# Product brief: six-wheeled planetary rover with a robotic arm

## Who needs it and why
- A university robotics team shows and tests how a rover could help astronauts on rough ground.
- It must carry, hand over and collect tools and samples under remote control.

## What it must do
- Lift 3 kg at full stretch, at least 1,300 mm from the arm's shoulder, and place it at any angle.
- Grasp objects up to 80 mm wide.
- Drive at 0.7 m/s and survive meeting a kerb at its full speed.
- Climb a 25° slope and stand on it without power.
- Keep all six wheels on the ground with any one of them on a 150 mm rock.
- Turn on the spot.

## Limits
- At most 1,500 mm wide and 1,800 mm long at any wheel angle, with the arm folded.
- 300 mm clear under the body.
- 70 kg in all.
- 24 V supply, 2 hours from its own battery, or a 24 V tether in the lab.
- Dry, dusty outdoor ground. No driving in rain.

## Safety and service
- Can be stopped from its side, from behind and by radio.
- A stop must not let the rover roll or the arm drop, and releasing the button must not restart anything.
- Battery and fuses are reached without taking the body apart.

## Making it
- One rover a year.
- A middle-priced prototype: spend where it decides performance, and buy standard parts elsewhere.
- The maker is a university workshop that builds single machines. There is no money for tools that make only one part, and only a few people to assemble it.

# The design

## What the ground and the payload ask

I size for 83 kg: an 80 kg rover with its payload. A 25° slope then pulls 83 × 9.81 × sin 25° = 344 N. Each wheel carries about 136 N on the level.

The kerb is the hardest blow. I estimate 850 N on a front axle at full speed, still to be tested.

The stretched arm loads its shoulder with 42 N·m from the payload, 23 from the gripper, 19 from the wrist, 16 from the forearm and 20 from the upper arm: 120 N·m.

## Choices that fix the layout

| Question | Chosen | Rejected, and why |
|---|---|---|
| Following the ground | Rocker and bogie each side, joined by a differential bar | Springs soft enough for a 150 mm rock (0.9 N/mm per wheel) let the body roll 0.1 rad under 120 N·m; the hand sinks about 150 mm |
| Wheel motor | Inside the wheel | Beside it, 140 mm of motor pushes the bracket out and the width to about 1,520 mm |
| Steering axis | Through the wheel's centre | Beside the wheel, at least 126 mm off, a kerb puts 107 N·m on a gearhead with a 40 N·m peak |
| Shoulder | Two geared motors on one axis | One gearhead bears 75 N·m |
| Wrist | Servos through spur gears | Direct, a servo gives 2.1 N·m for good; pitch needs 13.8 |

## Six wheels on the ground

Axles stand 600 mm apart on a 940 mm track. A steered wheel sweeps a radius of 190 mm, so the rover needs about 1,320 × 1,580 mm.

The worst rock lies under a middle wheel. It tilts the bogie 14.5° and the rocker 4.8° the other way: 19° between them, where the stops allow 30°. The bogie pivot lies only 230 mm up, so the traction of its two wheels lifts one of them only above 300/230 = 1.3 times the load on both.

The differential bar lies just above the deck. A shaft between the rockers would cross the hull at 515 mm, through the wiring space.

## Legs that take the kerb

The knee is 401 mm above the front axle and 118 mm inboard of it. The moment is 850 N × 0.418 m = 355 N·m. A 38 × 5 mm tube (3,800 mm³) sees 93 MPa, against 110 MPa yield in the weld zone. A gusset backs the mitre weld.

The two steering bearings stand 64 mm apart. The lower one takes 850 × 307/64 = 4.1 kN and bears 5 kN.

The wheel hangs from a bracket of two 3 mm plates, 55 mm apart, closed to a box by two welded webs.

## Torque, axis by axis

| Axis | Asked, N·m | Available, N·m |
|---|---|---|
| Wheel, 25° slope | 344 × 0.165/6 = 9.5 | 16, peak 45 |
| Steering at standstill | about 136 × 0.8 × 0.05 = 5 | 20 |
| Arm base, 25° side slope | 120 × sin 25° = 51 | 60 |
| Shoulder | 120 | 150 at the gearheads |
| Elbow | 45 | 60 |
| First wrist roll, hand bent square | 13.8 | 2.1 × 8 × 0.9 = 15.1 |
| Wrist pitch | 13.8 | 2.1 × 7.47 × 0.9 = 14.1 |
| Tool roll, load 100 mm off axis | 3 | 11.8 |

The shoulder's steppers should pull out at 2 × 0.85 × 160 × 0.8 = 218 N·m. The 0.85 N·m is my assumption for a running motor.

The base turns on a crossed roller bearing, shoulder and elbow on paired ball bearings. Both wrist rolls use crossed rollers. The links are square tubes, 60 and 40 mm wide with 2 mm walls, and plugs keep their walls apart under the cross screws.

## A hand that closes by screw

A lead screw pulls a crosshead with 200 N. Crossed links draw two jaws along one rail. Nearly shut, each pad gets 100 × 63.5/113.4 = 56 N, about 50 after friction. Holding 3 kg then needs a friction coefficient of 0.3, which rubber pads should give. The jaws open 90 mm.

## A body that opens

A welded frame of 25 mm square tube carries the loads, and 1 mm sheet closes it. The body's electronics sit on three trays. The middle one is 322 mm wide and slides out between posts 330 mm apart. Hatches open over the battery and fuses, and over the middle tray. Without a filter the belly fan would blow dust over the boards, so a mesh covers its inlet from below, where it can be brushed clean.

## Materials and processes for one rover

With one rover a year, every process must work from stock or data, without moulds.

| Pieces | Material | Process and what it asks |
|---|---|---|
| Leg and frame tubes, hubs | 6061-T6 | Sawn or milled, welded; bogie seats bored afterwards |
| Rocker, steering and motor housings, arm base | 6061-T6 | Turned; seats concentric with the outside |
| Shafts, arm hubs | 42CrMo4 | Turned |
| Wheel brackets | 6061-T6 plates, 5052-H32 webs | Laser-cut, bent, welded, then reamed through both plates |
| Skin, trays | 5052-H32 | Laser-cut, folded; clinch nuts in the laps |
| Treads | 304, 0.6 mm | Punched, embossed, rolled, seam-welded |
| Wheel stars, pinions, couplings | 7075-T6 | Milled or hobbed |
| Wheel bodies, wrist frames, gripper frame, pivot and arm covers | PA12 | Powder-printed; bearing and pin seats reamed |
| Boards; pads, gaskets | FR4; natural rubber | Etched; laser-cut |

I buy motors with gearheads, servos, bearings, encoders, rail, battery, computer, converters and motor controllers.

## Power, stopping and moving cables

The battery holds 25.2 V × 24 Ah = 605 Wh, an average of 300 W over two hours. A selector takes battery or tether, never both.

Two buttons and the radio open one self-holding contactor, so releasing a button starts nothing. Spring-applied brakes then lock the wheels, base, shoulder and elbow. Each wheel brake holds 0.2 N·m on its motor's shaft, as 0.14 would hold the rover on 25° only 1.2 times. While driving, the six coils take 36 W. The wrist servos stay powered and hold.

Leg cables run outside the tubes, with a free loop at each pivot. Six arm cables share a sleeve that rolls in a U round the base through ±170°.

## Order of assembly and service

1. Weld the frame, fit the rocker housings, and slide in the trays.
2. Close belly and deck; fit arm base, differential and sides.
3. Hang the suspension, with wheels and steering units built on the bench.
4. Build the arm from the shoulder outward.
5. Lay the harness, fit nose and tail, zero the encoders.

Nose and tail come off whole to let the trays out; the suspension stays on.

## Check against the brief

| Target | Verdict |
|---|---|
| 3 kg at 1,300 mm | Reach met: 640 + 440 + 385 = 1,465 mm. Lift to be tested: pitch has 2% in hand, and creep of its printed teeth under 13.8/0.084 = 164 N has to be worked out. Any angle: met nearer in, with rolls of ±170° and ±180° and a pitch of ±90° |
| 80 mm objects | Met: 90 mm |
| 0.7 m/s | Met: 0.81 m/s at rated wheel speed |
| Kerb | Missed if a tread's edge hits: 850 × 0.095 = 81 N·m on the steering gearhead, whose peak is 40; it needs a slipping clutch. Square on, to be tested: 93 of 110 MPa, 4.1 of 5 kN, once the 850 N is worked out from 80 × 0.81²/2 = 26 J and the legs' stiffness |
| Climb 25° | Torque met: 9.5 of 16 N·m; grip to be tested: the steel treads need tan 25° = 0.47 |
| Stand on 25° | Torque met: each brake holds 0.2 × 81 = 16.2 N·m at its wheel, and 6 × 16.2/0.165 = 589 N against 344 N is 1.7 times, where 1.5 is usual; grip to be tested |
| 150 mm rock | Met: 19° of 30° |
| Turn on the spot | Met: needs 52°, has 90° |
| Width, length | Met: 1,320 and 1,580 mm |
| 300 mm clearance | Met: about 341 mm under the screw heads of the fan's filter |
| 70 kg | Missed: body 18.2, suspension 21.0, steered forks 11.6, wheels 13.4, arm 16.1 make about 80 kg. Will the buyer accept that plus a backup battery? The kerb leaves little to shave off the legs |
| 24 V; battery or tether | 24 V met. Tether missed with all drives at their limits: 6 × 1.8 + 4 × 1.5 + 13 = 29.8 A, and brake coils and computer add 2.8 A, on a 30 A fuse; the limits must come down |
| 2 hours | To be tested, once the loads are added up: they must average under 300 W, as the stop at 21.4 V leaves some charge |
| Stops | Missed when a fuse blows: the wrist depends on its powered servos and sinks. By button or radio, to be tested: brakes hold the wheels, base, shoulder and elbow, and the servos the wrist. Buttons in reach: met at the tail, and from the left, where the deck's lies 660 − 118 = 542 mm in |
| Battery and fuse access | Met through the tail hatch: 320 × 180 mm, for a battery of 156 × 157 mm |
| Dust | Missed at the wrist: its gears are open. Each pinion needs brushes that clear the teeth before they mesh, and their place among the moving parts is still to be worked out. The ball bearings are sealed; the pinions' needle bearings aren't and need seals, and the vents of steering boxes and arm drivers need mesh. To be tested: how much fine dust passes the fan's mesh, and the cooling; with a third of the fan's 65 m³/h left, an estimated 100 W in the hull warms the air by about 14 K |
| One a year, middle price | Missed: no part needs its own mould, but the treads' ribs need a slot-shaped embossing tool; not costed. With no money for one, they must suit a beading tool that a sheet shop already owns. The rover's price isn't shown: its parts list has to be costed |

Two more weak spots remain. With the main switch off the wrist sinks to its stops, so the operator unloads the hand and hangs it plumb first. A blown fuse gives no time for that, so the wrist servos need a small backup battery, within reach of the tail hatch, that lets them hold until someone props the hand. Ten minutes at 3 × 1.4 A take 0.7 Ah; how it charges, takes over without a gap and is switched off is still to be worked out. The printed wrist also gives: I expect about 3 mm of sag at the tool under full load.

The model that follows has no backup battery, no steering clutch, no needle seals or vent mesh, no brushes and no ribs made for such a beading tool. Next:

1. Work out the backup battery and its circuit, the steering clutch and the current limits; release waits for them.
2. Get the buyer's answer on weight; release waits for it too.
3. Find the beading tool and a place for the brushes, then draw ribs, brushes, needle seals and vent mesh; only those parts wait.

design.py (build123d, millimetres) builds the pieces and their assembly, and ends with product, the parts list, where each made piece names the folder of its shop programs. Its other words: bodies: what moves as one, the first standing still; joins: how the copies of a body hold; joints: a tree, each at 0 in the pose drawn; stops: copies that meet at the end of a range; loops: pins that close a linkage; couples: gears, screws, belts and cables; rolls: how it runs on the floor; cables: drawn only; order: each copy with the way it comes from, and how far; show: about six seconds of the product at work; along: threaded on before the wire is fixed; yearly: how many are made in a year; spec: the ratings, loads, sizes and flows of such a product; drives: what moves each axis; tools: tool points with their payload; tolerances: datums, sizes and fits that matter, by piece. Part 1 of 6:

FILE: design.py
"""Six-wheel rocker-bogie rover with four steered corners and a six-axis arm. Millimetres and degrees."""

import math
from contextlib import contextmanager
from functools import cache, partial

from build123d import *


# ---------------------------------------------------------------- sizes

# Stance. The rover faces -y; "left" is -x and "right" is +x.
TRACK = 940
AXLE_PITCH = 600
STEER_POSE = {"left": 52, "right": 26}
STEER_RANGE = 90
SIDES = {"left": -1, "right": 1}
ENDS = {"front": -1, "rear": 1}

# Wheel. z is the axle, 0 the middle of the tread, and the bracket lies toward +z.
WHEEL_R = 165
WHEEL_W = 190
TREAD_T = 0.6
RIBS = 20
RIB_H, RIB_L, RIB_W, RIB_Z = 2.4, 70, 6, 50.5
RIB_LAND = 14  # the band stays flat under each pair of ribs
TREAD_IN = WHEEL_R - RIB_H - TREAD_T
TREAD_ROLL = TREAD_IN - RIB_LAND / 2 / math.tan(math.pi / RIBS)
TREAD_SEAM = 0.3
TREAD_PLAY = 0.7  # on the radius, between the band and the wheel's three rings; the screws draw the band onto pads of that height
TREAD_SCREWS, TREAD_SCREW_Z = 5, 91.5  # in each ring
TREAD_LIP = (2, 1.2)  # the band is pushed up to it: width, and height over the band's inside
LATTICE_W = 10
LATTICE_SLOTS = ((149, 18), (126, 16))  # radius and width of the two staggered rows
BARREL_R = 113
HUB_FACE = -86
DRUM_D, DRUM_FLANGE_D, DRUM_FLANGE_T = 82, 102, 6
DRUM_FRONT, DRUM_BACK = -62, 12  # outer faces of the two wheel bearings
CAN_NOSE, CAN_END, CAN_FLANGE_D = -68, 94, 88
CAP_T = 6
STAR_T, STAR_REACH, STAR_LOBE = 6, 29, 13
STAR_NEST_D, STAR_NEST_H, STAR_PLAY = 76, 5, 0.15  # the hub stands up between the lobes
WHEEL_POSE = 27
WHEEL_RATIO, MOTOR_END = 81, 64
WHEEL_BRAKE_D, WHEEL_BRAKE_L, MOTOR_LEAD_X = 32, 14, -23  # the motor's lead leaves beside its brake

# Wheel bracket. x points out of the wheel, z is the height above the floor.
BRACKET_GAP, BRACKET_T = 55, 3
BRACKET_TOP, BRACKET_THROAT, BRACKET_FOOT = 419, 372, 136
BRACKET_IN, BRACKET_OUT, BRACKET_IN_R, BRACKET_OUT_R = 127, 180, 55, 112
BLOCK_L, BLOCK_H = 76, 20
BLOCK_TOP = BRACKET_THROAT + BLOCK_H
BRACKET_NOSE, BRACKET_COVER_END = -42, 20
TONGUE_H, TONGUE_END = 46, 126
BRACKET_STAYS, STAY_D = [(139, z) for z in (158, 218, 280)] + [(163, z) for z in (242, 314)], 8
BRACKET_WEB_T, BRACKET_WEB_FOOT, BRACKET_WEB_END = 2, 205, 40  # two webs close the plates to a box
BRACKET_WEB_INSET = {"Inner web": 6, "Outer web": 11}  # from the plates' edges; the wheel's lead lies on the outer one
BRACKET_TIE_Z = 290
FITTED_D, FITTED_L = 6, 60  # shoulder screws in reamed holes, through both plates

# Steering box. y points along the leg, z is the height above the floor.
BOX_YAW = 30
BOX_W, BOX_FRONT, BOX_BACK, BOX_RIDGE = 96, -46, 96, 40
BOX_FLOOR, BOX_EAVE, BOX_TOP = 428, 522, 615
BASE_T, BASE_H, BASE_L, BASE_GUSSET = 8, 70, 140, 4  # an angle with a gusset on each side
BASE_TOP = BOX_FLOOR + BASE_T
STEER_FLANGE_D, STEER_BARREL_D, STEER_NOSE_D = 84, 58, 48
STEER_MOTOR_Z = 508
BEACON_D, BEACON_H, GASKET_T = 74, 32, 3
SENSOR_Z, BEZEL = 503, (38, 20)
PIVOT_SPAN, STEER_SPAN = 44, 76  # over the two 6004 of a bogie pivot and of a steering pivot
PIVOT_NECK, STEER_NECK, PIVOT_FLANGE_T, PIVOT_FLANGE_D, LIP = 7, 2, 8, 50, 3
STEER_SEAT = BLOCK_TOP + PIVOT_FLANGE_T + STEER_NECK  # outer face of the lower bearing, which hangs between the bracket's plates

# Suspension, for the right side.
# A kerb met at full speed, 0.81 m/s, puts 850 N on an axle: 94 MPa at the knee, whose weld zone yields at 110, and 4.1 kN on a steering bearing that bears 5.
TUBE_D = 38
TUBE_WALLS = {"Thigh": 5, "Shin": 5, "Ankle": 5, "Rocker": 5, "Bogie": 4, "Heel": 4, "Middle": 2}
GUSSET_L, GUSSET_T, GUSSET_TOE = 70, 5, 4  # under the knee, behind the harness
TUBE_LAND = 25  # half the face that a tube is welded to
ROCKER_Z, ROCKER_RANGE = 515, 20
ROCKER_SPAN = 56  # over the two 6005
ROCKER_HUB_W, ROCKER_HUB_L, ROCKER_HUB_TAIL = 48, 64, 36
HUB_POCKET_D, HUB_WEB = 51, 12  # the screws sit in a pocket
ROCKER_DOG = (26, 34, 25)  # two dogs end the swing: inner and outer radius, half angle
LEVER_T = 5
KNEE = (352, -300, 566)
ANKLE = 170  # from the steering axis to the bend of its leg
LEG_Z = BOX_FLOOR + BASE_H / 2
LEG_FLANGE = (80, 58, 8)
# The bogie's pivot lies low: traction lifts one of its wheels only above 300 / 230 = 1.3 times their load.
BOGIE_X, BOGIE_Y, BOGIE_Z, BOGIE_RANGE = 355, 300, 230, 30  # inner face of the pivot housing
BOGIE_HUB_W, BOGIE_HUB_TAIL, BOGIE_HUB_NOSE = 49, 36, 34
BOGIE_BLOCK, BOGIE_BLOCK_NOSE = 62, 40
BOGIE_DOG, STOP_PLATE_T = (27, 40, 16), 4
FOOT_W = 46
BAR_Y, BAR_REACH, BAR_Z, BAR_T = 200, 245, 600, 10
BAR_ROOT, BAR_TIP = 56, 22  # widths
BALL_W = 12
LINK_Z = BAR_Z - BALL_W / 2

# Hull. The tail repeats the nose
SKIN, SKIN_BEND = 1, 1.5
HULL_HALF, NOSE_HALF = 255, 152
NOSE_Y, CORNER_Y, DECK_Y = 580, 450, 280
BELLY_Z, CHINE_Z, BROW_Z, SHOULDER_Z, DECK_Z = 345, 390, 501, 540, 591
LAP, LAP_SCREW, SEAM_HOLE = 23, 13, 4  # M3 with room for the folds' scatter
GROMMET_HOLE, ROCKER_WINDOW = 20, 70
SIDE_GROMMET_Y, SIDE_GROMMET_Z = 100, 450
PANEL_HOLE = 22.3
TAIL_Z, TAIL_PITCH, SELECTOR_HOLE = 445, 85, 59  # selector, stop button and tether socket
FAN_Y, FAN_W, FAN_H, FAN_PITCH = -465, 80, 25, 71.5
FILTER_T = 1.5  # under the belly, on the fan's screws
LEAD_HOLE = 9  # passes an encoder's 8 x 3 plug

# Frame of square tube inside the hull
BEAM, BEAM_WALL, BEAM_CORNER = 25, 1.5, 2
FRAME_HALF = 190
SILL_L, RAIL_L = 840, 404
PIVOT_PLATE_T, PIVOT_PLATE_W = 8, 104
TRAY_T, TRAY_H = 1.2, 18
TRAY, POWER_TRAY = (376, 226), (322, 238)  # the outer trays lie on the sills; the middle one lies on two beams and passes between the posts
TRAY_PEG_X, TRAY_PEG_L, TRAY_PEG_THREAD, TRAY_SLIDE = 118, 2, 10, 10
STOP_BUTTON_AT = (-118, 130)
ENCODER_GROMMET = (40, 256)
HATCHES, HATCH_LAP = {"Deck hatch": (210, 92), "Tail hatch": (320, 180)}, 13  # openings over the power tray, and over the battery and the fuses
DECK_HATCH_AT, TAIL_HATCH_Y = (45, 118), 403

# The arm's six cables run in one sleeve from a clip on the deck, along a fence, round a U and back along the base to a clip on the turret.
# As the base turns through 340 degrees, the U rolls through 98 along the fence. Angles count from +x about the base
BUNDLE_D, LOOP_IN, LOOP_OUT = 15, 61, 151
LOOP_START, LOOP_TURN = 52, 118  # the deck's clip, and the U with the arm straight ahead
LOOP_DIP = 56  # from that clip to the grommet
FENCE_FROM, FENCE_TO, FENCE_T, FENCE_H, FENCE_LIP = 62, 178, 2, 21, 12
P_CLIP_W, P_CLIP_T, P_CLIP_LINER, P_CLIP_SCREW = 15, 1, 1.8, 16  # DIN 3016: width and thickness of the band, its rubber, from the bundle's axis to the screw
P_CLIP_H, P_CLIP_LEGS = BUNDLE_D / 2 + P_CLIP_LINER + P_CLIP_T, 2 * P_CLIP_T + 0.2

# Arm. On each link z runs along it and x along its hinge.
ARM_Y, ARM_AXIS_Z = -110, 693
UPPER_L, UPPER_W, UPPER_WALL, UPPER_TAIL, UPPER_SHORT = 640, 60, 2, 30, 85
FORE_W, FORE_WALL, FORE_TAIL, FORE_END = 40, 2, 28, 277
LINK_CORNER = 3
RING_Z = 315  # elbow to the middle of the large wrist ring
WRIST_Z = 125  # from there to the pitch axis
TOOL_RING_Z = 90  # from there to the middle of the small ring
ARM_POSE = {"J1": 11, "J2": -22, "J3": 139, "J4": 0, "J5": 5, "J6": 5}
ARM_RATIO, SHOULDER_RATIO, STEER_RATIO, STEER_SHAFT = 100, 160, 80, 10
ARM_MOTOR_L, BRAKE_D, BRAKE_L = 157, 56, 15
ARM_BASE_D, ARM_MOTOR_Z, SLEW_Z = 156, 570, 603
TURRET_Z, TURRET_T = 622, 14
CHEEK_T, CHEEK_W, CHEEK_TOP, CHEEK_LIP = 17, 84, 44, 1.4
CHEEK_PLAY = 0.6  # between lip and bearing, for the width of the tubes as they come
HUB_FLANGE_T, HUB_FLANGE_D, HUB_GAP = 7, 54, 10
CASE, CASE_FOOT = (82, 68, 40), 7  # joint board case: wide, high, deep
DRIVER_COVER = (52, 64, 250, 474)  # thick, wide, from, to
MODULE, GEAR_W, BACKLASH = 1.5, 18, 0.4
PINION_TEETH, ROLL_TEETH, PITCH_TEETH, TOOL_TEETH = 15, 120, 112, 94
PINION_SHIFT = 0.3  # profile shift; the wheels have as much less
PINION_Z, PINION_HEX, COUPLING_T = 6.5, 10, 1.6  # from the horn's face
NEEDLE = (8, 12, 8)  # HK0808, in the pinion's free end
PINION_COVER_T, PINION_PIN_L = 10, 20
FORK_IN, FORK_OUT, PITCH_GEAR_X = 38, 50, 18
ROLL_STOP, PITCH_STOP = 171, 91  # hard stops, a degree past the controller's limits
SERVO = (33.5, 58.5, 44)  # Dynamixel X540 case
SERVO_AXIS, HORN_T = 13.75, 2.5
SERVO_TORQUE = (2.1, 3.4)  # N m: for good, and at the current limit of 1.4 A

# Gripper, measured from the pitch axis.
GRIP_WALL_Z, GRIP_HALF, GRIP_POST_X, GRIP_H = 130, 102, 91, 26
GUIDE_L, GUIDE_FROM, GUIDE_TO, GUIDE_T = 324, 147, 205, 4
RAIL_Z, RAIL_LEN, CARRIAGE_L, CARRIAGE_H, JAW_BASE = 186, 180, 45.4, 13, 46  # MGN12H, the long carriage
JAW_SHUT, JAW_POSE = 23, 43
JAW_OPEN = GRIP_POST_X - JAW_BASE / 2
JAW_PIN_Z, JAW_END, FINGER_TIP = 304, 330, 385
CROSS_PIN_X, CROSS_ARM, CROSS_T, FINGER_LINK, LINK_Y = 40.5, 38, 12, 130, 28
PAD_T = 3

# Boards: length, width
BOARD_T = 1.6
BOARDS = {"Joint board": (70, 50), "Control unit": (90, 70), "Power board": (90, 110), "Drive board": (76, 190), "Junction board": (150, 84), "Gripper board": (70, 44)}
PLUGS = {
    "Joint board": {"bus": (-17, -19), "bus on": (-2, -19), "driver": (15, -19), "encoder": (-16, 19), "sensor": (1, 19), "light": (16, 19)},
    "Control unit": {"bus": (-24, -29), "bus on": (0, -29), "field bus": (24, -29), "serial": (-26, 29), "input 1": (-9, 29), "input 2": (8, 29), "input 3": (25, 29)},
    "Power board": {"supply": (-24, 42), "converter 12 V": (8, 14), "converter 5 V": (30, 14), "button": (-28, -20), "contactor": (-28, -36), "enable": (-6, -48), "monitor": (22, -48)},
    "Drive board": {"plus": (8, 80), "minus": (-16, 80)}
    | {f"{load} {side}": (s * 29, y) for side, s in SIDES.items() for load, y in (("front wheel", -76), ("middle wheel", -56), ("rear wheel", -36), ("front steering", -16), ("rear steering", 16), ("arm", 36))},
    "Junction board": {"12 V": (-52, 34), "relay": (-36, 35), "gripper": (-22, 35), "roll servo": (-7, 35), "wrist servos": (8, 35), "serial": (35, 35), "5 V": (55, 34),
                       "computer": (-56, -34), "switch": (-40, -35), "fan": (-29, -35), "computer bus": (-12, -35), "units": (2, -35), "units on": (15, -35), "field bus": (29, -35), "controllers": (43, -35),
                       "front left": (48, -18), "rear left": (48, -4), "front right": (65, -18), "rear right": (65, -4)}
    | {f"{wheel} {side} brake": (x, y) for side, x in (("left", -12), ("right", 2)) for wheel, y in (("front", -14), ("middle", -6), ("rear", 2))},
    "Gripper board": {"bus": (-16, -16), "motor": (14, -16), "force left": (-18, 16), "sensor": (0, 16), "force right": (18, 16)},
}

# Bought boxes with two screw ears: length, width, height, cooling fins, sockets.
UNITS = {
    "Main computer": (105, 105, 55, 11, 4), "USB hub": (60, 28, 14, 0, 3), "Network switch": (70, 50, 20, 0, 4),
    "Inertial unit": (30, 30, 12, 0, 1), "Converter 12 V": (64, 58, 24, 7, 2), "Converter 5 V": (64, 58, 24, 7, 2),
    "Contactor": (50, 40, 55, 0, 4), "Fuse box": (70, 50, 28, 0, 6), "Arm driver": (72, 50, 20, 8, 4),
    "Wheel controller": (60, 39, 18, 6, 4), "Steering driver": (44, 40, 14, 5, 3), "Dump resistor": (74, 36, 24, 8, 2),
}
TRAYS = {  # y of its middle, and what it carries
    "Avionics tray": (-295, [("Main computer", -103, -45), ("USB hub", 10, -85), ("Network switch", 115, -72), ("Inertial unit", 0, -30),
                             ("Control unit", -110, 62), ("Control unit", -10, 62), ("Control unit", 90, 62), ("Joint board", 110, -8)]),
    "Power tray": (94, [("Junction board", 0, -72), ("Converter 12 V", -43, 4), ("Converter 5 V", 43, 4), ("Arm driver", -36, 72), ("Contactor", 48, 72),
                        *[("Wheel controller", x, y) for x in (-119, 119) for y in (-66, -22, 32)]]),
    "Battery tray": (328, [("Battery", -8, 25), ("Drive board", -128, 0), ("Power board", 120, -48), ("Fuse box", 120, 62), ("Dump resistor", -8, -84)]),
}
CELLS, CELL_PITCH = (8, 7), 19.5

# Standard parts.
BEARINGS = {"6004": (20, 42, 12), "6005": (25, 47, 12), "F6800": (10, 19, 5), "6812": (60, 78, 10)}
SLEWS = {"Base bearing": (35, 95, 15, 66, 45, 83, 4, 8), "Wrist bearing": (20, 70, 12, 41.5, 28, 57, 3, 6)}  # bore, outside, width, rollers, two hole circles, thread, holes
ENCODERS = {20: (57, 50, -LIP), 25: (64, 57, -CHEEK_LIP)}  # bore: reader diameter, hole circle, start of the hub
ENCODER_TOP, READER_T = 10, 6
ROLL_ENCODER = (20, 26, 44, 5)  # bore, ring, reader, height
CONNECTOR_D, CONNECTOR_L = 13, 56  # in a wheel motor's lead
PITCH = {2.5: 0.45, 3: 0.5, 4: 0.7, 5: 0.8, 6: 1, 8: 1.25}
CLEAR = {2.5: 2.9, 3: 3.4, 4: 4.5, 5: 5.5, 6: 6.6, 8: 9}
PILOT = {2.9: 2.3, 3.5: 2.7, 4.2: 3.3}  # for tapping screws in nylon
CLINCH = {3: (4.2, 6.3, 1.5), 4: (5.4, 7.9, 2)}  # self-clinching nut: hole, body, height
RIVET_NUT_HOLE, RIVET_NUT_HEAD = 6, 0.5  # M4 with a reduced head
WASHERS = {6: (6.4, 12, 1.6)}  # ISO 7089
INSERT_D, INSERT_L = 5, 8
COUNTERSINK = 2.24  # ISO 10642, in diameters of the thread
KEYS = {10: (3, 6.4), 12: (4, 7.8), 14: (5, 9.3)}  # DIN 6885 keyway in a hub: width, reach from the axis
DRILL_POINT = 118
TIGHT, SNUG = 0.02, 0.01  # bearing seats are under size (N7) and journals over (k5); shoulders, not these fits, locate each bearing

# ---------------------------------------------------------------- places

HERE = Location()
OVER = Rot(180, 0, 0)
X, Y, Z = Vector(1, 0, 0), Vector(0, 1, 0), Vector(0, 0, 1)


def sin(a):
    return math.sin(math.radians(a))


def cos(a):
    return math.cos(math.radians(a))


def span(width):
    return -width / 2, width / 2


def facing(point, z, x=None):
    """A place whose z points that way."""
    return Location(Plane(origin=point, z_dir=z, x_dir=x) if x else Plane(origin=point, z_dir=z))


def normal(place):
    return Plane(place).z_dir


def circle(d, count, z=0, start=0, turn=HERE):
    return [Pos(d / 2 * cos(a), d / 2 * sin(a), z) * turn for a in (start + 360 * k / count for k in range(count))]


def corners(dx, dy, z=0, turn=HERE):
    return [Pos(sx * dx / 2, sy * dy / 2, z) * turn for sx in (-1, 1) for sy in (-1, 1)]


def pair(dx, y=0, z=0, turn=HERE):
    return [Pos(s * dx / 2, y, z) * turn for s in (-1, 1)]


def on(place, spots):
    return [place * spot for spot in spots]


def lifted(spots, by, turn=HERE):
    return [spot * Pos(0, 0, by) * turn for spot in spots]


def board_spots(board, z=0):
    """Four corners, and the middle of the long sides of a large board."""
    dx, dy = (size - 8 for size in BOARDS[board])
    return corners(dx, dy, z) + (pair(dx, 0, z) if dy > 150 else [])


def ear_spots(unit, z=0):
    if unit == "Battery":
        return corners(CELLS[0] * CELL_PITCH - 30, CELLS[1] * CELL_PITCH + 10, z)
    return pair(UNITS[unit][0] + 10, 0, z)


def reader_spots(bore, z=0):
    return circle(ENCODERS[bore][1], 2, z, 45)


# Hole patterns. Each place lies on the face that the screw goes into, z pointing out of it.
GEARHEAD_BOLTS = circle(40, 4, DRUM_FRONT, 45, OVER)
DRUM_BOLTS = circle(90, 6, DRUM_FRONT, 0, OVER)
STAR_BOLTS = circle(2 * STAR_REACH, 3, HUB_FACE, 90, OVER)
TREAD_BOLTS = [Rot(0, 0, 360 * ((first + 0.5) / RIBS + k / TREAD_SCREWS)) * facing((TREAD_IN, 0, z), X) for z, first in ((-TREAD_SCREW_Z, 0), (0, 2), (TREAD_SCREW_Z, 0)) for k in range(TREAD_SCREWS)]
CAN_BOLTS = circle(78, 4, CAN_END)
CAP_FACE = CAN_END + CAP_T
TONGUE_BOLTS = [(TONGUE_END - 10, WHEEL_R + dz) for dz in (-16, 16)]
BLOCK_BOLTS = [(u, BLOCK_TOP - 8) for u in (-28, 28)]
BRACKET_COVER_BOLTS = [(0, BLOCK_TOP - 5)]
PIVOT_BOLTS = circle(38, 4, 0, 45)
STEER_BOLTS = circle(73, 4, BASE_TOP, 45)
STEER_MOTOR_BOLTS = circle(35, 4, 0, 45, OVER)
LEG_PLACE = facing((0, BOX_BACK, LEG_Z), Y, X)
LEG_BOLTS, LEG_DOWELS = corners(64, 42), pair(64)
CARRIER_BOLTS = pair(68, 74, BASE_TOP)
CARRIER_Y = (56, 60)
CARRIER_LEAD = facing((24, CARRIER_Y[1], 452), Y)
STEER_BOARD_PLACE = facing((0, CARRIER_Y[0] - 5, 492), -Y, X)
STEER_DRIVER_PLACE = facing((0, CARRIER_Y[1], 492), Y, Z)
SKIRT_BOLTS = {s: [facing((s * (BOX_W / 2 - SKIN), y, BOX_FLOOR + BASE_T / 2), X * s) for y in (-5, 56)] for s in (-1, 1)}
BOX_GROMMET, BOX_VENTS = (32, 536), (12, 18, 24)
BEACON_BOLTS = pair(60, 0, BOX_TOP, OVER)
SENSOR_PLACE = facing((0, BOX_FRONT + SKIN, SENSOR_Z), -Y, X)
SENSOR_BOLTS = pair(20)
ROCKER_X = FRAME_HALF + PIVOT_PLATE_T
ROCKER_BOLTS, ROCKER_DOWELS = circle(82, 4, 0, 45), circle(82, 2)
ROCKER_FLANGE = ROCKER_SPAN + LIP + 2 + PIVOT_FLANGE_T
STOP_PLATE_BOLTS = [Pos(x, s * y, 0) * OVER for x, y in ((-29, 22), (15, 25.5)) for s in (-1, 1)]
PIVOT_COVER_BOLTS = corners(48, 48, PIVOT_SPAN + LIP)[::3]
SILL_Z, RAIL_HIGH = BELLY_Z + SKIN + RIVET_NUT_HEAD + BEAM / 2, DECK_Z - SKIN - BEAM / 2
BEAM_X = FRAME_HALF - BEAM / 2
ARM_BOLT_X, ARM_BOLT_Y = 80, 112
ARM_BOLTS = corners(ARM_BOLT_X, ARM_BOLT_Y)
CROSS_Y = (ARM_Y - ARM_BOLT_Y / 2, ARM_Y + ARM_BOLT_Y / 2, 54, BAR_Y)
RAIL_Y = (CROSS_Y[0] + CROSS_Y[-1]) / 2
PLATE_BOLT_Y = (-28, 28)
TRAY_PITCH = 160
TRAY_BOLTS = corners(2 * BEAM_X, TRAY_PITCH)
SILL_NUT_Y = [TRAYS[name][0] + dy for name in ("Avionics tray", "Battery tray") for dy in span(TRAY_PITCH)]
TRAY_BEAM_Y = (0, CROSS_Y[-1])
TRAY_PEGS, POWER_TRAY_BOLTS = (pair(2 * TRAY_PEG_X, y - TRAYS["Power tray"][0]) for y in TRAY_BEAM_Y)
DECK_CLIP = Pos(0, ARM_Y, DECK_Z) * Rot(0, 0, LOOP_START) * Pos(LOOP_OUT, 0)
ARM_GROMMET = DECK_CLIP * Pos(0, -LOOP_DIP)
FENCE_R = LOOP_OUT + BUNDLE_D / 2 + 0.5
FENCE_BOLTS = [Rot(0, 0, a) * Pos(FENCE_R + 4, 0) * OVER for a in (FENCE_FROM + 2, (FENCE_FROM + FENCE_TO) / 2, FENCE_TO - 10)]
BELLY_BOLT_Y = (-340, -100, 100, 340)
ARM_MOTOR_BOLTS = circle(70, 4)
HUB_BOLTS, HUB_DOWELS = circle(42, 4, 0, 45), circle(42, 2, 0, 90)
TURRET_HALF = UPPER_W / 2 + HUB_FLANGE_T + HUB_GAP
TURRET_BOLT_Y, TURRET_DOWEL_Y = (-30, 0, 30), (-17, 17)
TURRET_DOWELS = [facing((s * TURRET_HALF, y, TURRET_Z + TURRET_T / 2), X * s) for s in (-1, 1) for y in TURRET_DOWEL_Y]
TURRET_CLIP = Pos(TURRET_BOLT_Y[0], TURRET_Z + TURRET_T / 2 - ARM_AXIS_Z - P_CLIP_SCREW, CHEEK_T) * Rot(0, 0, 90)  # on the right cheek
ELBOW_HALF = FORE_W / 2 + HUB_FLANGE_T + HUB_GAP
ELBOW_BOLTS = [(y, -UPPER_SHORT - z) for y in (-18, 18) for z in (14, 52)]
ELBOW_DOWELS = [(y, -UPPER_SHORT - 33) for y in (-18, 18)]
FLANGE_DOWEL_L, HUB_DOWEL_L, CHEEK_DOWEL_L = 14, 18, 28
CASE_BOLTS = [facing((y, CHEEK_TOP, CHEEK_T / 2), Y) for y in (-27, 27)]
SERVO_BOLTS = on(Pos(0, SERVO[1] / 2 - SERVO_AXIS, -SERVO[2] - HORN_T), corners(27, 52, 0, OVER))
HORN_BOLTS = circle(22, 4)
FAN_PLACE = Pos(0, FAN_Y, BELLY_Z + SKIN)
FAN_BOLTS = corners(FAN_PITCH, FAN_PITCH, -SKIN, OVER)
SELECTOR_BOLTS = corners(55.4, 55.4)

# ---------------------------------------------------------------- features


def prism(outline, z0, z1, plane=Plane.XY, radius=0, mode=Mode.ADD):
    """Extrudes a polygon from z0 to z1 along the plane's normal; a third figure on a corner is its radius."""
    with BuildSketch(plane.offset(z0)) as sketch:
        with BuildLine():
            Polyline(*[p[:2] for p in outline], close=True)
        make_face()
        for p in outline:
            if r := (p[2] if len(p) > 2 else radius):
                fillet(sketch.vertices().sort_by_distance((*p[:2], 0))[0], r)
    extrude(sketch.sketch, amount=z1 - z0, dir=plane.z_dir, mode=mode)


def block(xs, ys, zs, radius=0, plane=Plane.XY, mode=Mode.ADD):
    (x0, x1), (y0, y1) = sorted(xs), sorted(ys)
    prism([(x0, y0), (x1, y0), (x1, y1), (x0, y1)], *sorted(zs), plane, radius, mode)


def rod(d, z0, z1, spots=(HERE,), mode=Mode.ADD):
    with Locations(*lifted(spots, (z0 + z1) / 2)):
        Cylinder(d / 2, abs(z1 - z0), mode=mode)


def turned(*section):
    """Revolves a closed section of (diameter, z) corners about z; a third figure is the corner's chamfer."""
    points = []
    for before, here, after in zip(section[-1:] + section[:-1], section, section[1:] + section[:1]):
        a, b, c = (Vector(p[0] / 2, p[1]) for p in (before, here, after))
        points += [b + (p - b).normalized() * here[2] for p in (a, c)] if len(here) > 2 else [b]
    with BuildSketch(Plane.XZ) as sketch:
        with BuildLine():
            Polyline(*points, close=True)
        make_face()
    revolve(sketch.sketch, axis=Axis.Z)


def waist(outside, d, z0, z1):
    """The corners of a relief in a turned barrel."""
    return (outside, z0), (d, z0), (d, z1), (outside, z1)


def sleeve(bore, outside, z0, z1, edge=0.3):
    turned((bore, z0, edge), (outside, z0, edge), (outside, z1, edge), (bore, z1, edge))


def holes(spots, d, depth):
    rod(d, 0, -depth, spots, Mode.SUBTRACT)


def blind(spots, d, depth):
    """Drilled holes that end in the drill's point."""
    holes(spots, d, depth)
    point = d / 2 / math.tan(math.radians(DRILL_POINT / 2))
    with Locations(*lifted(spots, -depth, OVER)):
        Cone(d / 2, 0, point, align=(Align.CENTER, Align.CENTER, Align.MIN), mode=Mode.SUBTRACT)


def tapped(spots, m, depth):
    """Blind threads, drilled three pitches deeper."""
    blind(spots, round(m - PITCH[m], 1), depth + 3 * PITCH[m])
    holes(spots, m, depth)


def dowel_holes(spots, d, depth):
    """Blind and reamed, 2 deeper than the pin goes."""
    blind(spots, d, depth + 2)


def lead_in(d, z, turn=HERE, edge=0.5):
    with Locations(Pos(0, 0, z) * turn):
        Cone(d / 2 - 0.5, d / 2 + edge, edge + 0.5, align=(Align.CENTER, Align.CENTER, Align.MAX), mode=Mode.SUBTRACT)


def slots(spots, length, width, depth, rotation=0):
    for spot in spots:
        with BuildSketch(Plane(spot)) as sketch:
            SlotOverall(length, width, rotation=rotation)
        extrude(sketch.sketch, amount=-depth, mode=Mode.SUBTRACT)


def sector(inner, outer, half, z0, z1, at=0, mode=Mode.ADD, plane=Plane.XY):
    """A part of a ring, from half to half degrees on either side of that angle."""
    with BuildSketch(plane.offset(min(z0, z1))) as sketch:
        with BuildLine():
            near, far = (CenterArc((0, 0), r, at - half, 2 * half) for r in (inner, outer))
            Line(near @ 0, far @ 0)
            Line(near @ 1, far @ 1)
        make_face()
    extrude(sketch.sketch, amount=abs(z1 - z0), dir=plane.z_dir, mode=mode)


def keyway(bore, z0, z1):
    block((0, KEYS[bore][1]), span(KEYS[bore][0]), (z0, z1), mode=Mode.SUBTRACT)


def keyed_shaft(d, z0, z1, key_from):
    turned((0, z0), (d, z0), (d, z1, 0.5), (0, z1))
    block((0, KEYS[d][1] - 0.2), span(KEYS[d][0]), (key_from, z1 - math.copysign(2, z1 - z0)))


def stepper_slice(side, z0, z1, corner):
    h = side / 2
    prism([(sx * a, sy * b) for sx, sy, flip in ((1, 1, 1), (-1, 1, -1), (-1, -1, 1), (1, -1, -1)) for a, b in ((h, h - corner), (h - corner, h))[::flip]], z0, z1)


def gear(teeth, z0, z1, plane=Plane.XY, phase=0, only=None, shift=-PINION_SHIFT):
    """Involute spur teeth, the first on x turned by phase; only: the range of teeth that a sector keeps."""
    r = MODULE * teeth / 2
    base, tip, root = r * cos(20), r + (1 + shift) * MODULE, r - (1.25 - shift) * MODULE
    involute = lambda q: math.degrees(math.tan(a := math.acos(min(base / q, 1))) - a)
    half = lambda q: math.degrees((MODULE * (math.pi / 4 + shift * sin(20) / cos(20)) - BACKLASH / 4) / r) + involute(r) - involute(q)
    polar = lambda q, a: (q * cos(a), q * sin(a))
    edges, step = [], 360 / teeth
    for k in only or range(teeth):
        a = phase + k * step
        up, down = ([polar(q, a + s * half(q)) for q in (root, r, tip)] for s in (-1, 1))
        edges += [Edge.make_three_point_arc(*up), Edge.make_line(up[2], down[2]), Edge.make_three_point_arc(*down[::-1]),
                  Edge.make_line(down[0], polar(root, a + step - half(root)))]
    if only:
        edges += [Edge.make_line(edges[-1] @ 1, (0, 0)), Edge.make_line((0, 0), edges[0] @ 0)]
    extrude(plane.offset(z0) * Face(Wire(edges)), amount=z1 - z0, dir=plane.z_dir)


class Casing:
    """A convex casing of folded sheet, given by the corners of its outer facets.

    Each seam is (under, over, screws): the first facet ends in a lap behind the second,
    with screws at those fractions of their common edge; without screws it only butts."""

    def __init__(self, facets, seams, skin=SKIN):
        self.skin = skin
        self.facets = {name: [Vector(p) for p in points] for name, points in facets.items()}
        self.seams = {(under, over): screws for under, over, screws in seams}
        self.middle = {name: sum(points, Vector()) / len(points) for name, points in self.facets.items()}
        centre = sum(self.middle.values(), Vector()) / len(facets)
        self.normal = {}
        for name, (a, b, c, *_) in self.facets.items():
            n = (b - a).cross(c - b).normalized()
            self.normal[name] = n if n.dot(self.middle[name] - centre) > 0 else -n

    def edge(self, a, b):
        shared = [p for p in self.facets[a] if any((p - q).length < 1e-6 for q in self.facets[b])]
        return sorted(shared, key=lambda p: (round(p.Z), round(abs(p.X))))

    def inward(self, name, p, q):
        u = self.normal[name].cross(q - p).normalized()
        return u if u.dot(self.middle[name] - p) > 0 else -u

    def screws(self, under, over):
        p, q = self.edge(under, over)
        return [facing(p + (q - p) * f + self.inward(over, p, q) * LAP_SCREW, self.normal[over]) for f in self.seams[under, over]]

    def nuts(self, *names):
        """Where the laps of these facets carry clinch nuts, on their inner faces."""
        return [spot for (under, over), screws in self.seams.items() if screws and under in names for spot in lifted(self.screws(under, over), -2 * self.skin, OVER)]

    def outline(self, name, folds):
        """The flat part of a facet: each edge stands back by what its bend, lap or butt needs."""
        points, lines, outer = self.facets[name], [], self.skin + SKIN_BEND
        for p, q in zip(points, points[1:] + points[:1]):
            other = next((o for o in self.facets if o != name and sum(min((v - p).length, (v - q).length) < 1e-6 for v in self.facets[o]) == 2), None)
            angle = math.radians(self.normal[name].get_angle(self.normal[other])) if other else 0
            if (name, other) in self.seams:
                back = self.skin / math.sin(angle) + (outer * math.tan(angle / 2) if self.seams[name, other] else 0.2)
            elif other in folds:
                back = outer * math.tan(angle / 2)
            else:
                back = 0
            u = self.inward(name, p, q)
            lines.append((other, p + u * back, (q - p).normalized(), u))
        meet = [a + d * ((b - a).dot(u) / d.dot(u)) for (_, a, d, _), (_, b, _, u) in zip(lines[-1:] + lines, lines)]
        return meet, {line[0]: ends for line, ends in zip(lines, zip(meet, meet[1:] + meet[:1]))}

    def bend(self, name, other, p, q):
        """Adds the bend that leaves a facet between p and q; returns where it ends."""
        n, out = self.normal[name], -self.inward(name, p, q)
        axis, angle = Axis(p - n * (self.skin + SKIN_BEND), n.cross(out)), n.get_angle(self.normal[other])
        revolve(Face(Wire.make_polygon([p, q, q - n * self.skin, p - n * self.skin])), axis=axis, revolution_arc=angle)
        return [v + (self.normal[other] - n) * (self.skin + SKIN_BEND) for v in (p, q)]

    def panel(self, first, *folds):
        """Adds one piece of sheet: the first facet, those folded from it in a row or all round, their laps and holes."""
        names = (first, *folds)
        flats = {name: self.outline(name, names) for name in names}
        for k, name in enumerate(names):
            extrude(Face(Wire.make_polygon(flats[name][0])), amount=self.skin, dir=-self.normal[name])
            if k:
                parent = next(o for o in names if o in flats[name][1])
                p, q = flats[parent][1][name]
                way = (q - p).normalized()
                reach = sorted((v - p).dot(way) for v in flats[name][1][parent])
                self.bend(parent, name, p + way * max(reach[0], 0), p + way * min(reach[1], (q - p).length))
        for (under, over), screws in self.seams.items():
            if screws and under in names:
                a, b = self.edge(under, over)
                way, v = (b - a).normalized(), self.inward(over, a, b)
                start = flats[under][1][over][0]
                ends = [start + way * ((a - start).dot(way) + f * (b - a).length + margin) for f, margin in ((screws[0], -8), (screws[-1], 8))]
                p, q = self.bend(under, over, *ends)
                reach = v * (LAP - (p - a).dot(v))
                extrude(Face(Wire.make_polygon([p, q, q + reach, p + reach])), amount=self.skin, dir=-self.normal[over])
                holes(self.screws(under, over), CLINCH[3][0], 2 * self.skin + 1)
            elif screws and over in names:
                holes(self.screws(under, over), SEAM_HOLE, self.skin)

# ---------------------------------------------------------------- standard and bought parts


def screw_body(d, length, head, socket, socket_depth, sunk=0):
    with BuildPart() as screw:
        turned((0, -length), (d, -length, 0.12 * d), (d, -sunk), *head, (0, head[-1][1]))
        with BuildSketch(Plane.XY.offset(head[-1][1])):
            RegularPolygon(socket / 2, 6, major_radius=False)
        extrude(amount=-socket_depth, mode=Mode.SUBTRACT)
    return screw.part


def make_cap_screw(d, length):
    head, socket = {2.5: (4.5, 2), 3: (5.5, 2.5), 4: (7, 3), 5: (8.5, 4), 6: (10, 5), 8: (13, 6)}[d]
    return screw_body(d, length, [(head, 0), (head, 0.9 * d), (0.9 * head, d)], socket, 0.55 * d)


def make_button_screw(d, length):
    head, high, socket = {3: (5.7, 1.65, 2), 4: (7.6, 2.2, 2.5), 5: (9.5, 2.75, 3), 6: (10.5, 3.3, 4)}[d]
    return screw_body(d, length, [(head, 0), (head, 0.15 * high), (0.9 * head, 0.4 * high), (0.5 * head, high)], socket, 0.6 * high)


def make_countersunk_screw(d, length):
    head = COUNTERSINK * d
    high = (head - d) / 2
    return screw_body(d, length, [(head, 0)], {6: 4}[d], 0.6 * high, high)


def make_tapping_screw(d, length):
    head, high = 1.9 * d, 0.83 * d
    with BuildPart() as screw:
        turned((0, -length), (0.2 * d, -length), (d, 0.8 * d - length), (d, 0), (head, 0), (head, 0.58 * high), (0.66 * head, high), (0, high))
        for a, b in ((d, 0.2 * d), (0.2 * d, d)):
            block(span(a), span(b), (0.5 * high, high), mode=Mode.SUBTRACT)
    return screw.part


def hexagon(flats, z0, z1, mode=Mode.ADD):
    prism([(flats / 2 / cos(30) * cos(a), flats / 2 / cos(30) * sin(a)) for a in range(0, 360, 60)], z0, z1, mode=mode)


def make_lock_nut(d):
    flats, metal, high = {4: (7, 3.2, 5), 5: (8, 4.7, 6.2), 6: (10, 5.2, 7), 8: (13, 6.8, 9.2)}[d]
    with BuildPart() as nut:
        hexagon(flats, 0, metal)
        turned((0, metal), (0.94 * flats, metal), (0.8 * flats, high), (0, high))
        rod(d, 0, high, mode=Mode.SUBTRACT)
    return nut.part


def make_jam_nut():
    with BuildPart() as nut:
        hexagon(13, 0, 4)
        rod(8, 0, 4, mode=Mode.SUBTRACT)
    return nut.part


def make_washer(d):
    bore, outside, thick = WASHERS[d]
    with BuildPart() as washer:
        turned((bore, 0), (outside, 0), (outside, thick), (bore, thick))
    return washer.part


def make_shim():
    with BuildPart() as shim:
        turned((37, 0), (46.8, 0), (46.8, 1), (37, 1))
    return shim.part


def make_clinch_nut(d):
    hole, body, high = CLINCH[d]
    with BuildPart() as nut:
        turned((d, -0.9), (hole, -0.9), (hole, 0), (body, 0), (body, high), (d, high))
    return nut.part


def make_rivet_nut():
    with BuildPart() as nut:
        turned((4, -10), (RIVET_NUT_HOLE, -10, 0.4), (RIVET_NUT_HOLE, 0), (6.9, 0), (6.9, RIVET_NUT_HEAD), (4.7, RIVET_NUT_HEAD), (4.7, -5.5), (4, -5.5))
    return nut.part


TIE_W, TIE_T = 3.6, 1.2


def make_leg_tie(bundle=16, apart=11):
    tube = TUBE_D / 2
    slope = math.degrees(math.acos((tube - bundle) / apart))
    with BuildPart() as tie:  # round a tube, and the cables or the connector on its +x side
        for grow, mode in ((TIE_T, Mode.ADD), (0, Mode.SUBTRACT)):
            with BuildSketch() as loop:
                with BuildLine():
                    back, front = CenterArc((0, 0), tube + grow, slope, 360 - 2 * slope), CenterArc((apart, 0), bundle + grow, -slope, 2 * slope)
                    Line(back @ 1, front @ 0)
                    Line(front @ 1, back @ 0)
                make_face()
            extrude(loop.sketch, amount=TIE_W / 2, both=True, mode=mode)
        block((apart + bundle + 0.3, apart + bundle + 4.6), span(6.4), span(6.2), 1)
    return tie.part


def make_motor_connector():
    h = CONNECTOR_L / 2
    with BuildPart() as connector:  # plug and socket, mated; either half passes a grommet
        turned((0, -h), (8, -h), (CONNECTOR_D, 10 - h), (CONNECTOR_D, h - 10), (8, h), (0, h))
    return connector.part


def make_arm_tie():
    h = UPPER_W / 2
    with BuildPart() as tie:  # round the upper arm, and the cables on its back
        for grow, mode in ((TIE_T, Mode.ADD), (0, Mode.SUBTRACT)):
            w, r = h + grow, LINK_CORNER + grow
            prism([(-w, -w), (w, -w), (w, w + 1), (16, w + 6), (-16, w + 6), (-w, w + 1)], *span(TIE_W), radius=r, mode=mode)
        block(span(6.4), (h + 6.3, h + 10.6), span(6.2), 1)
    return tie.part


def make_bracket_tie():
    with BuildPart() as tie:  # keeps the wheel's lead between the bracket's plates
        for grow, mode in ((TIE_T, Mode.ADD), (0, Mode.SUBTRACT)):
            block((BRACKET_IN - grow, BRACKET_OUT + grow), span(BRACKET_GAP + 2 * (BRACKET_T + grow)), span(TIE_W), grow, mode=mode)
        block((BRACKET_IN - 4.6, BRACKET_IN - 0.3), span(6.4), span(6.2), 1)
    return tie.part


def make_p_clip_band():
    r, bend, end = P_CLIP_H - P_CLIP_T / 2, 2, P_CLIP_SCREW + P_CLIP_W / 2
    upper = P_CLIP_LEGS - P_CLIP_T / 2
    fall = math.degrees(math.asin((P_CLIP_H - upper - bend) / (r + bend)))
    with BuildPart() as band:  # the bundle runs along y
        with BuildLine(Plane.XZ) as path:
            Line((end, P_CLIP_T / 2), (0, P_CLIP_T / 2))
            CenterArc((0, P_CLIP_H), r, -90, -270 - fall)
            heel = CenterArc(((r + bend) * cos(fall), upper + bend), bend, 180 - fall, 90 + fall)
            Line(heel @ 1, (end, upper))
        with BuildSketch(Plane(origin=(end, 0, P_CLIP_T / 2), x_dir=Y, z_dir=-X)):
            Rectangle(P_CLIP_W, P_CLIP_T)
        sweep(path=path.line)
        holes([Pos(P_CLIP_SCREW, 0, P_CLIP_LEGS)], 6.4, P_CLIP_LEGS)
        fillet(band.edges().filter_by(Axis.Z).group_by(Axis.X)[-1], 0.4 * P_CLIP_W)
    return band.part


def make_p_clip_liner():
    with BuildPart() as liner:
        with BuildSketch(Plane.YZ) as channel:  # it grips the band's edges
            with Locations((0, (P_CLIP_T + P_CLIP_LINER - 0.8) / 2)):
                Rectangle(P_CLIP_W + 2.4, P_CLIP_T + P_CLIP_LINER + 0.8)
            with Locations((0, P_CLIP_T / 2)):
                Rectangle(P_CLIP_W + 0.1, P_CLIP_T + 0.1, mode=Mode.SUBTRACT)
            with Locations((0, -0.5)):
                Rectangle(P_CLIP_W - 4, 1.2, mode=Mode.SUBTRACT)
        extrude(amount=7)
        revolve(channel.sketch, axis=Axis((0, 0, P_CLIP_H), Y), revolution_arc=292)
        split(bisect_by=Plane.XY)  # the screw presses the lips flat
    return liner.part


def make_standoff():
    with BuildPart() as standoff:
        rod(4.2, 0, 10)
        rod(3, 0, 10, mode=Mode.SUBTRACT)
    return standoff.part


def make_insert():
    with BuildPart() as insert:
        rod(INSERT_D, -INSERT_L, 0)
        rod(4, -INSERT_L, 0, mode=Mode.SUBTRACT)
    return insert.part


def make_shoulder_screw(d, length, thread):
    m, head, high, socket = {5: (4, 9, 4, 2.5), 6: (5, 10, 4.5, 3)}[d]
    with BuildPart() as screw:  # z = 0 is the shoulder
        turned((0, -thread), (m, -thread, 0.4), (m, 0), (d, 0), (d, length), (head, length), (head, length + high, 0.4), (0, length + high))
        with BuildSketch(Plane.XY.offset(length + high)):
            RegularPolygon(socket / 2, 6, major_radius=False)
        extrude(amount=-2.5, mode=Mode.SUBTRACT)
    return screw.part


def make_dowel(d, length):
    with BuildPart() as pin:
        turned((0, 0), (d, 0, 0.1 * d), (d, length, 0.1 * d), (0, length))
    return pin.part


def make_pinion_pin():
    with BuildPart() as pin:  # ISO 8735: an M5 screw draws it out
        add(make_dowel(NEEDLE[0], PINION_PIN_L))
        tapped([Pos(0, 0, PINION_PIN_L)], 5, 8)
    return pin.part


def make_set_screw(d, length):
    with BuildPart() as screw:
        turned((0, -length), (d, -length, 0.2 * d), (d, 0, 0.1 * d), (0, 0))
        hexagon(0.5 * d, -0.4 * length, 0, Mode.SUBTRACT)
    return screw.part


def make_needle_bearing():
    with BuildPart() as bearing:
        sleeve(NEEDLE[0] + 0.04, NEEDLE[1], 0, NEEDLE[2])
    return bearing.part


def make_bearing_ring(size, outer):
    bore, outside, width = BEARINGS[size]
    inner = bore + 0.32 * (outside - bore)
    with BuildPart() as ring:
        if outer:
            turned((inner + 0.5, 0), (outside, 0, 0.3), *([(outside, width - 1), (outside + 2, width - 1), (outside + 2, width)] if size[0] == "F" else [(outside, width, 0.3)]), (inner + 0.5, width))
        else:
            turned((bore, 0), (inner, 0), (inner, width), (bore, width))
    return ring.part


def make_slew_ring(size, outer):
    bore, outside, width, rollers, inner_holes, outer_holes, m, count = SLEWS[size]
    with BuildPart() as ring:
        d = rollers + (0.2 if outer else -0.2)
        far = outside if outer else bore
        turned((far, 0, 0.4), (d, 0), (d, width / 2 - 2), (d + 4, width / 2), (d, width / 2 + 2), (d, width), (far, width, 0.4))
        if outer:
            holes(circle(outer_holes, count, width), CLEAR[m], width)
            holes(circle(outer_holes, count, width), 1.5 * m + 2, 1.1 * m)
        else:
            holes(circle(inner_holes, count, width), m, width)
    return ring.part


def make_shaft_nut(d):
    outside, high = {20: (32, 6), 25: (38, 7)}[d]  # DIN 981 KM4 and KM5
    with BuildPart() as nut:
        turned((d, 0), (d + 6, 0), (outside, 1.7), (outside, high, 0.4), (d, high))
        with PolarLocations(outside / 2, 4):
            Box(4, 4, 2 * high, mode=Mode.SUBTRACT)
    return nut.part


def make_circlip():
    groove, lug, back, gap = 57, 7.4, 5.8, 6.3  # DIN 471 60 x 2
    with BuildPart() as clip:
        with BuildSketch():
            with Locations((0, 0.2 * back)):
                Circle(groove / 2 + 0.8 * back)
            Rectangle(gap + 10, groove, align=(Align.CENTER, Align.MAX))
            Circle(groove / 2 + lug, mode=Mode.INTERSECT)
            Circle(groove / 2, mode=Mode.SUBTRACT)
            Rectangle(gap, groove, align=(Align.CENTER, Align.MAX), mode=Mode.SUBTRACT)
        extrude(amount=2)
        holes(pair(gap + 5, -groove / 2 - 4.4, 2), 2.5, 2)
    return clip.part


def make_grommet():
    with BuildPart() as grommet:
        turned((15, 2, 0.5), (26, 2, 1), (26, 0), (GROMMET_HOLE, 0), (GROMMET_HOLE, -SKIN), (22, -SKIN), (GROMMET_HOLE - 1, -SKIN - 2.5), (15, -SKIN - 2.5, 0.5))
    return grommet.part


def make_encoder_reader(bore):
    with BuildPart() as reader:
        sleeve(bore + 16, ENCODERS[bore][0], 0, READER_T)
        holes(reader_spots(bore, READER_T), CLEAR[3], READER_T)
    return reader.part


def make_encoder_ring(bore):
    with BuildPart() as ring:
        hub, start = bore + 6, ENCODERS[bore][2]
        turned((bore + 0.04, start), (hub, start), (hub, READER_T + 0.5), (bore + 20, READER_T + 0.5), (bore + 20, READER_T + 2.5), (hub, READER_T + 2.5), (hub, ENCODER_TOP), (bore + 0.04, ENCODER_TOP))
    return ring.part


ROLL_READER_BOLTS = circle(35.5, 2, 2.5, 135)
ROLL_SET_SCREW = facing((ROLL_ENCODER[1] / 2, 0, 2.9), X)


def make_roll_encoder_reader():
    _, ring, outside, high = ROLL_ENCODER
    with BuildPart() as reader:
        sleeve(ring + 1, outside, 0, high)
        holes(ROLL_READER_BOLTS, 3.2, high)
        rod(6, 0, high, ROLL_READER_BOLTS, Mode.SUBTRACT)
    return reader.part


def make_roll_encoder_ring():
    bore, outside, _, high = ROLL_ENCODER
    with BuildPart() as ring:
        sleeve(bore, outside, 0.8, high)
        holes([ROLL_SET_SCREW], 2.5, 4)
    return ring.part


PITCH_ENCODER_BOLTS = [Pos(0, -y, 0) for y in (18, 28)]


def make_pitch_encoder_reader():
    with BuildPart() as reader:
        block(span(12), (-34, 0), (0, EAR_T), 3)
        rod(26, 0, 6)
        holes(lifted(PITCH_ENCODER_BOLTS, EAR_T), CLEAR[3], EAR_T)
    return reader.part


def make_pitch_encoder_magnet():
    with BuildPart() as magnet:
        rod(6, -3, -0.5)
    return magnet.part

def make_wheel_motor_case():
    with BuildPart() as case:  # 52 mm planetary gearhead, then the flat stator with its encoder
        turned((12.2, DRUM_FRONT - 3), (32, DRUM_FRONT - 3, 0.4), (32, DRUM_FRONT), (52, DRUM_FRONT, 0.5), (52, 19), (60, 19), (60, MOTOR_END, 1), (6.2, MOTOR_END), (6.2, 55.3), (57, 55.3), (57, 30), (48, 30), (48, 50), (8.2, 50), (8.2, -10), (42, -10), (42, -46), (12.2, -46))
        holes(GEARHEAD_BOLTS, 5, 10)
        rod(11, MOTOR_END, MOTOR_END + 8, [Pos(MOTOR_LEAD_X, 0)])  # strain relief of its lead
    return case.part


def make_wheel_motor_brake():
    back = MOTOR_END + WHEEL_BRAKE_L
    with BuildPart() as brake:  # springs apply it and 12 V lifts it; on the motor's rear shaft, with two cores in the motor's lead
        turned((6.1, MOTOR_END), (WHEEL_BRAKE_D, MOTOR_END), (WHEEL_BRAKE_D, back, 0.5), (0, back), (0, back - 2), (6.1, back - 2))
        holes(circle(25, 3, back), 4.5, 2)
    return brake.part


def make_wheel_motor_output():
    with BuildPart() as output:  # planet carrier and keyed shaft
        rod(41, -45.8, -11)
        keyed_shaft(12, -45, HUB_FACE - STAR_T, CAN_NOSE - 2)
    return output.part


def make_wheel_motor_rotor():
    tail = MOTOR_END + WHEEL_BRAKE_L - 3
    with BuildPart() as rotor:
        turned((0, -10.5), (8, -10.5), (8, 50.3), (49, 50.3), (49, 31), (56.4, 31), (56.4, 55, 1.5), (6, 55), (6, tail), (0, tail))
    return rotor.part


def make_steering_motor_case():
    with BuildPart() as case:  # NEMA 17 with a 42 mm gearhead; the output face is z = 0
        turned((STEER_SHAFT + 0.2, -2), (26, -2, 0.3), (26, 0), (42, 0, 0.5), (42, 44), (0, 44), (0, 24), (28, 24), (28, 10), (STEER_SHAFT + 0.2, 10))
        stepper_slice(42.3, 44, 60, 4.5)
        holes(STEER_MOTOR_BOLTS, 4, 9)
        rod(5.1, 20, 60, mode=Mode.SUBTRACT)
    return case.part


def make_steering_motor_stator():
    with BuildPart() as stator:
        stepper_slice(42.3, 60, 91, 6)
        stepper_slice(42.3, 91, 100, 4.5)
        block(span(16), (21, 26), (92, 99))
        rod(26, 60, 91, mode=Mode.SUBTRACT)
    return stator.part


def make_steering_motor_rotor():
    with BuildPart() as rotor:
        turned((0, 24.2), (5, 24.2), (5, 60.2), (25.6, 60.2), (25.6, 90.8), (0, 90.8))
    return rotor.part


def make_steering_motor_output():
    with BuildPart() as output:
        rod(27.5, 10.1, 23.8)
        keyed_shaft(STEER_SHAFT, 11, -26, -8)
    return output.part


def make_arm_motor_case():
    with BuildPart() as case:  # NEMA 23 with a 60 mm flanged gearhead; the flange's face is z = 0
        turned((14.2, -2.5), (50, -2.5, 0.4), (50, 0), (80, 0, 0.5), (80, 8, 0.5), (60, 8), (60, 24), (58, 24), (58, 26), (60, 26), (60, 89), (0, 89), (0, 50), (48, 50), (48, 20), (14.2, 20))
        block(span(60), span(60), (89, 101), 6)
        stepper_slice(57, 101, 111, 4)
        holes(lifted(ARM_MOTOR_BOLTS, 8), CLEAR[5], 8)
        rod(8.1, 40, 111, mode=Mode.SUBTRACT)
    return case.part


def make_arm_motor_stator():
    with BuildPart() as stator:
        stepper_slice(57, 111, 146, 9)
        rod(39, 111, 146, mode=Mode.SUBTRACT)
    return stator.part


def make_arm_motor_rotor():
    with BuildPart() as rotor:
        turned((0, 50.2), (8, 50.2), (8, 111.2), (38.6, 111.2), (38.6, 145.8), (8, 145.8), (8, ARM_MOTOR_L + BRAKE_L - 3), (0, ARM_MOTOR_L + BRAKE_L - 3))
    return rotor.part


def make_arm_motor_end():
    with BuildPart() as end:
        stepper_slice(57, 146, ARM_MOTOR_L, 4)
        rod(8.1, 146, ARM_MOTOR_L, mode=Mode.SUBTRACT)
    return end.part


def make_arm_motor_brake():
    back = ARM_MOTOR_L + BRAKE_L
    with BuildPart() as brake:  # springs apply it and 24 V lifts it; on the motor's rear shaft
        turned((8.1, ARM_MOTOR_L), (BRAKE_D, ARM_MOTOR_L), (BRAKE_D, back, 1), (0, back), (0, back - 2), (8.1, back - 2))
        holes(circle(46, 3, back), 6, 2)
    return brake.part


def make_arm_motor_output():
    with BuildPart() as output:
        rod(47.5, 20.1, 49.8)
        keyed_shaft(14, 21, -30, -5)
    return output.part


def make_servo_case():
    wide, long, high = SERVO
    with BuildPart() as case:  # the horn's face is z = 0
        block(span(wide), (-SERVO_AXIS, long - SERVO_AXIS), (-high - HORN_T, -HORN_T), 2.5)
        holes([Pos(0, 0, -HORN_T)], 10.2, 10)
        holes(SERVO_BOLTS, 2.5, 6)
        block(span(12), (long - SERVO_AXIS - 5, long), (-high + 4, -high + 14), mode=Mode.SUBTRACT)  # bus sockets
    return case.part


def make_servo_horn():
    with BuildPart() as horn:
        turned((0, -HORN_T - 9.9), (10, -HORN_T - 9.9), (10, 0.1 - HORN_T), (26, 0.1 - HORN_T), (26, 0), (0, 0))
        holes(HORN_BOLTS, 2.5, HORN_T)
    return horn.part


def make_gripper_motor_case():
    with BuildPart() as case:  # NEMA 17; the flange's face is z = 0
        stepper_slice(42.3, -40, 0, 4.5)
        rod(22, 0, 2)
        holes([Pos(0, 0, 2)], 8.2, 28)
        holes(corners(31, 31), 3, 4.5)
    return case.part


def make_gripper_motor_screw():
    with BuildPart() as screw:
        turned((0, -25.9), (8, -25.9), (8, 100, 0.8), (0, 100))
    return screw.part


def make_gripper_motor_nut():
    with BuildPart() as nut:  # the flange's front is z = 0
        turned((8.1, -5), (10.2, -5), (10.2, -3.5), (22, -3.5), (22, 0), (10.2, 0), (10.2, 10), (8.1, 10))
        holes(circle(16, 4), 3.5, 3.5)
    return nut.part


def rail_section(length, play, mode):
    w, n = 6 + play, 5 + play  # MGN12
    half = [(w, -play), (w, 3.6), (n, 4.6), (n, 5.4), (w, 6.4), (w, 8 + play)]
    prism(half + [(-y, z) for y, z in half[::-1]], *span(length), Plane.YZ, mode=mode)


RAIL_BOLTS = [Pos(x, 0, 0) for x in (-75, 0, 75)]
CARRIAGE_BOLTS = corners(20, 20, CARRIAGE_H)


def make_rail():
    with BuildPart() as rail:
        rail_section(RAIL_LEN, 0, Mode.ADD)
        with Locations((0, 0, 8)):
            with GridLocations(25, 1, 7, 1):
                CounterBoreHole(1.75, 3, 4.5)
    return rail.part


def make_carriage():
    with BuildPart() as carriage:
        block(span(CARRIAGE_L), span(27), (3, CARRIAGE_H), 1)
        rail_section(CARRIAGE_L, 0.05, Mode.SUBTRACT)
        holes(CARRIAGE_BOLTS, 3, 3.5)
    return carriage.part


ROD_END_H, ROD_END_BALL = 42, 15.88


def make_rod_end_body():
    with BuildPart() as body:  # M8; the ball's bore runs along y and the stud down z
        rod(24, -4.5, 4.5, [facing((0, 0, 0), Y)])
        turned((0, -10), (9, -10), (9, -13), (8, -17), (8, -ROD_END_H, 0.9), (0, -ROD_END_H))
        Sphere(ROD_END_BALL / 2 + 0.03, mode=Mode.SUBTRACT)
    return body.part


def make_rod_end_ball():
    with BuildPart() as ball:
        Sphere(ROD_END_BALL / 2)
        Box(ROD_END_BALL + 1, BALL_W, ROD_END_BALL + 1, mode=Mode.INTERSECT)
        rod(8, -BALL_W, BALL_W, [facing((0, 0, 0), Y)], Mode.SUBTRACT)
    return ball.part


def make_stop_button_body():
    with BuildPart() as body:  # for a 22.3 panel hole; the contact blocks clip on behind the nut
        turned((0, -13), (22, -13), (22, 0), (29.5, 0), (29.5, 11, 1.2), (18, 11), (18, 5), (0, 5))
    return body.part


def make_stop_button_head():
    with BuildPart() as head:
        rod(40, 20, 39)
        fillet(head.edges().group_by(Axis.Z)[-1], 9.5)
        rod(18, 10, 20)
    return head.part


def make_stop_button_contacts():
    with BuildPart() as contacts:
        block(span(29.5), span(29.5), (-19, -13), 2)
        block(span(20), span(38), (-47, -19))
        holes(corners(10, 28, -47, OVER), 6.5, 3)
    return contacts.part


def make_panel_nut():
    with BuildPart() as nut:
        hexagon(27, -SKIN - 6, -SKIN)
        rod(22, -SKIN - 6, -SKIN, mode=Mode.SUBTRACT)
    return nut.part


def make_tether_socket():
    with BuildPart() as socket:  # with its cap on
        turned((0, -20), (22, -20), (22, 0), (30, 0), (30, 3, 0.5), (24, 3), (24, 5), (28, 5, 0.5), (28, 16, 1.5), (0, 16))
    return socket.part


SELECTOR_BACK = -SKIN - 36
SELECTOR_POLES = {"battery": (20, -14), "tether": (-20, -14), "common": (0, 18)}


def make_selector():
    with BuildPart() as switch:  # z = 0 is the panel's outer face
        block(span(72), span(72), (SELECTOR_BACK, -SKIN), 8)
        rod(SELECTOR_HOLE - 1, -SKIN, 6)
        block(span(12), span(52), (6, 24), 4)
        rod(8, SELECTOR_BACK - 12, SELECTOR_BACK, [Pos(*p) for p in SELECTOR_POLES.values()])
        holes(lifted(SELECTOR_BOLTS, -SKIN), 4, 12)
    return switch.part
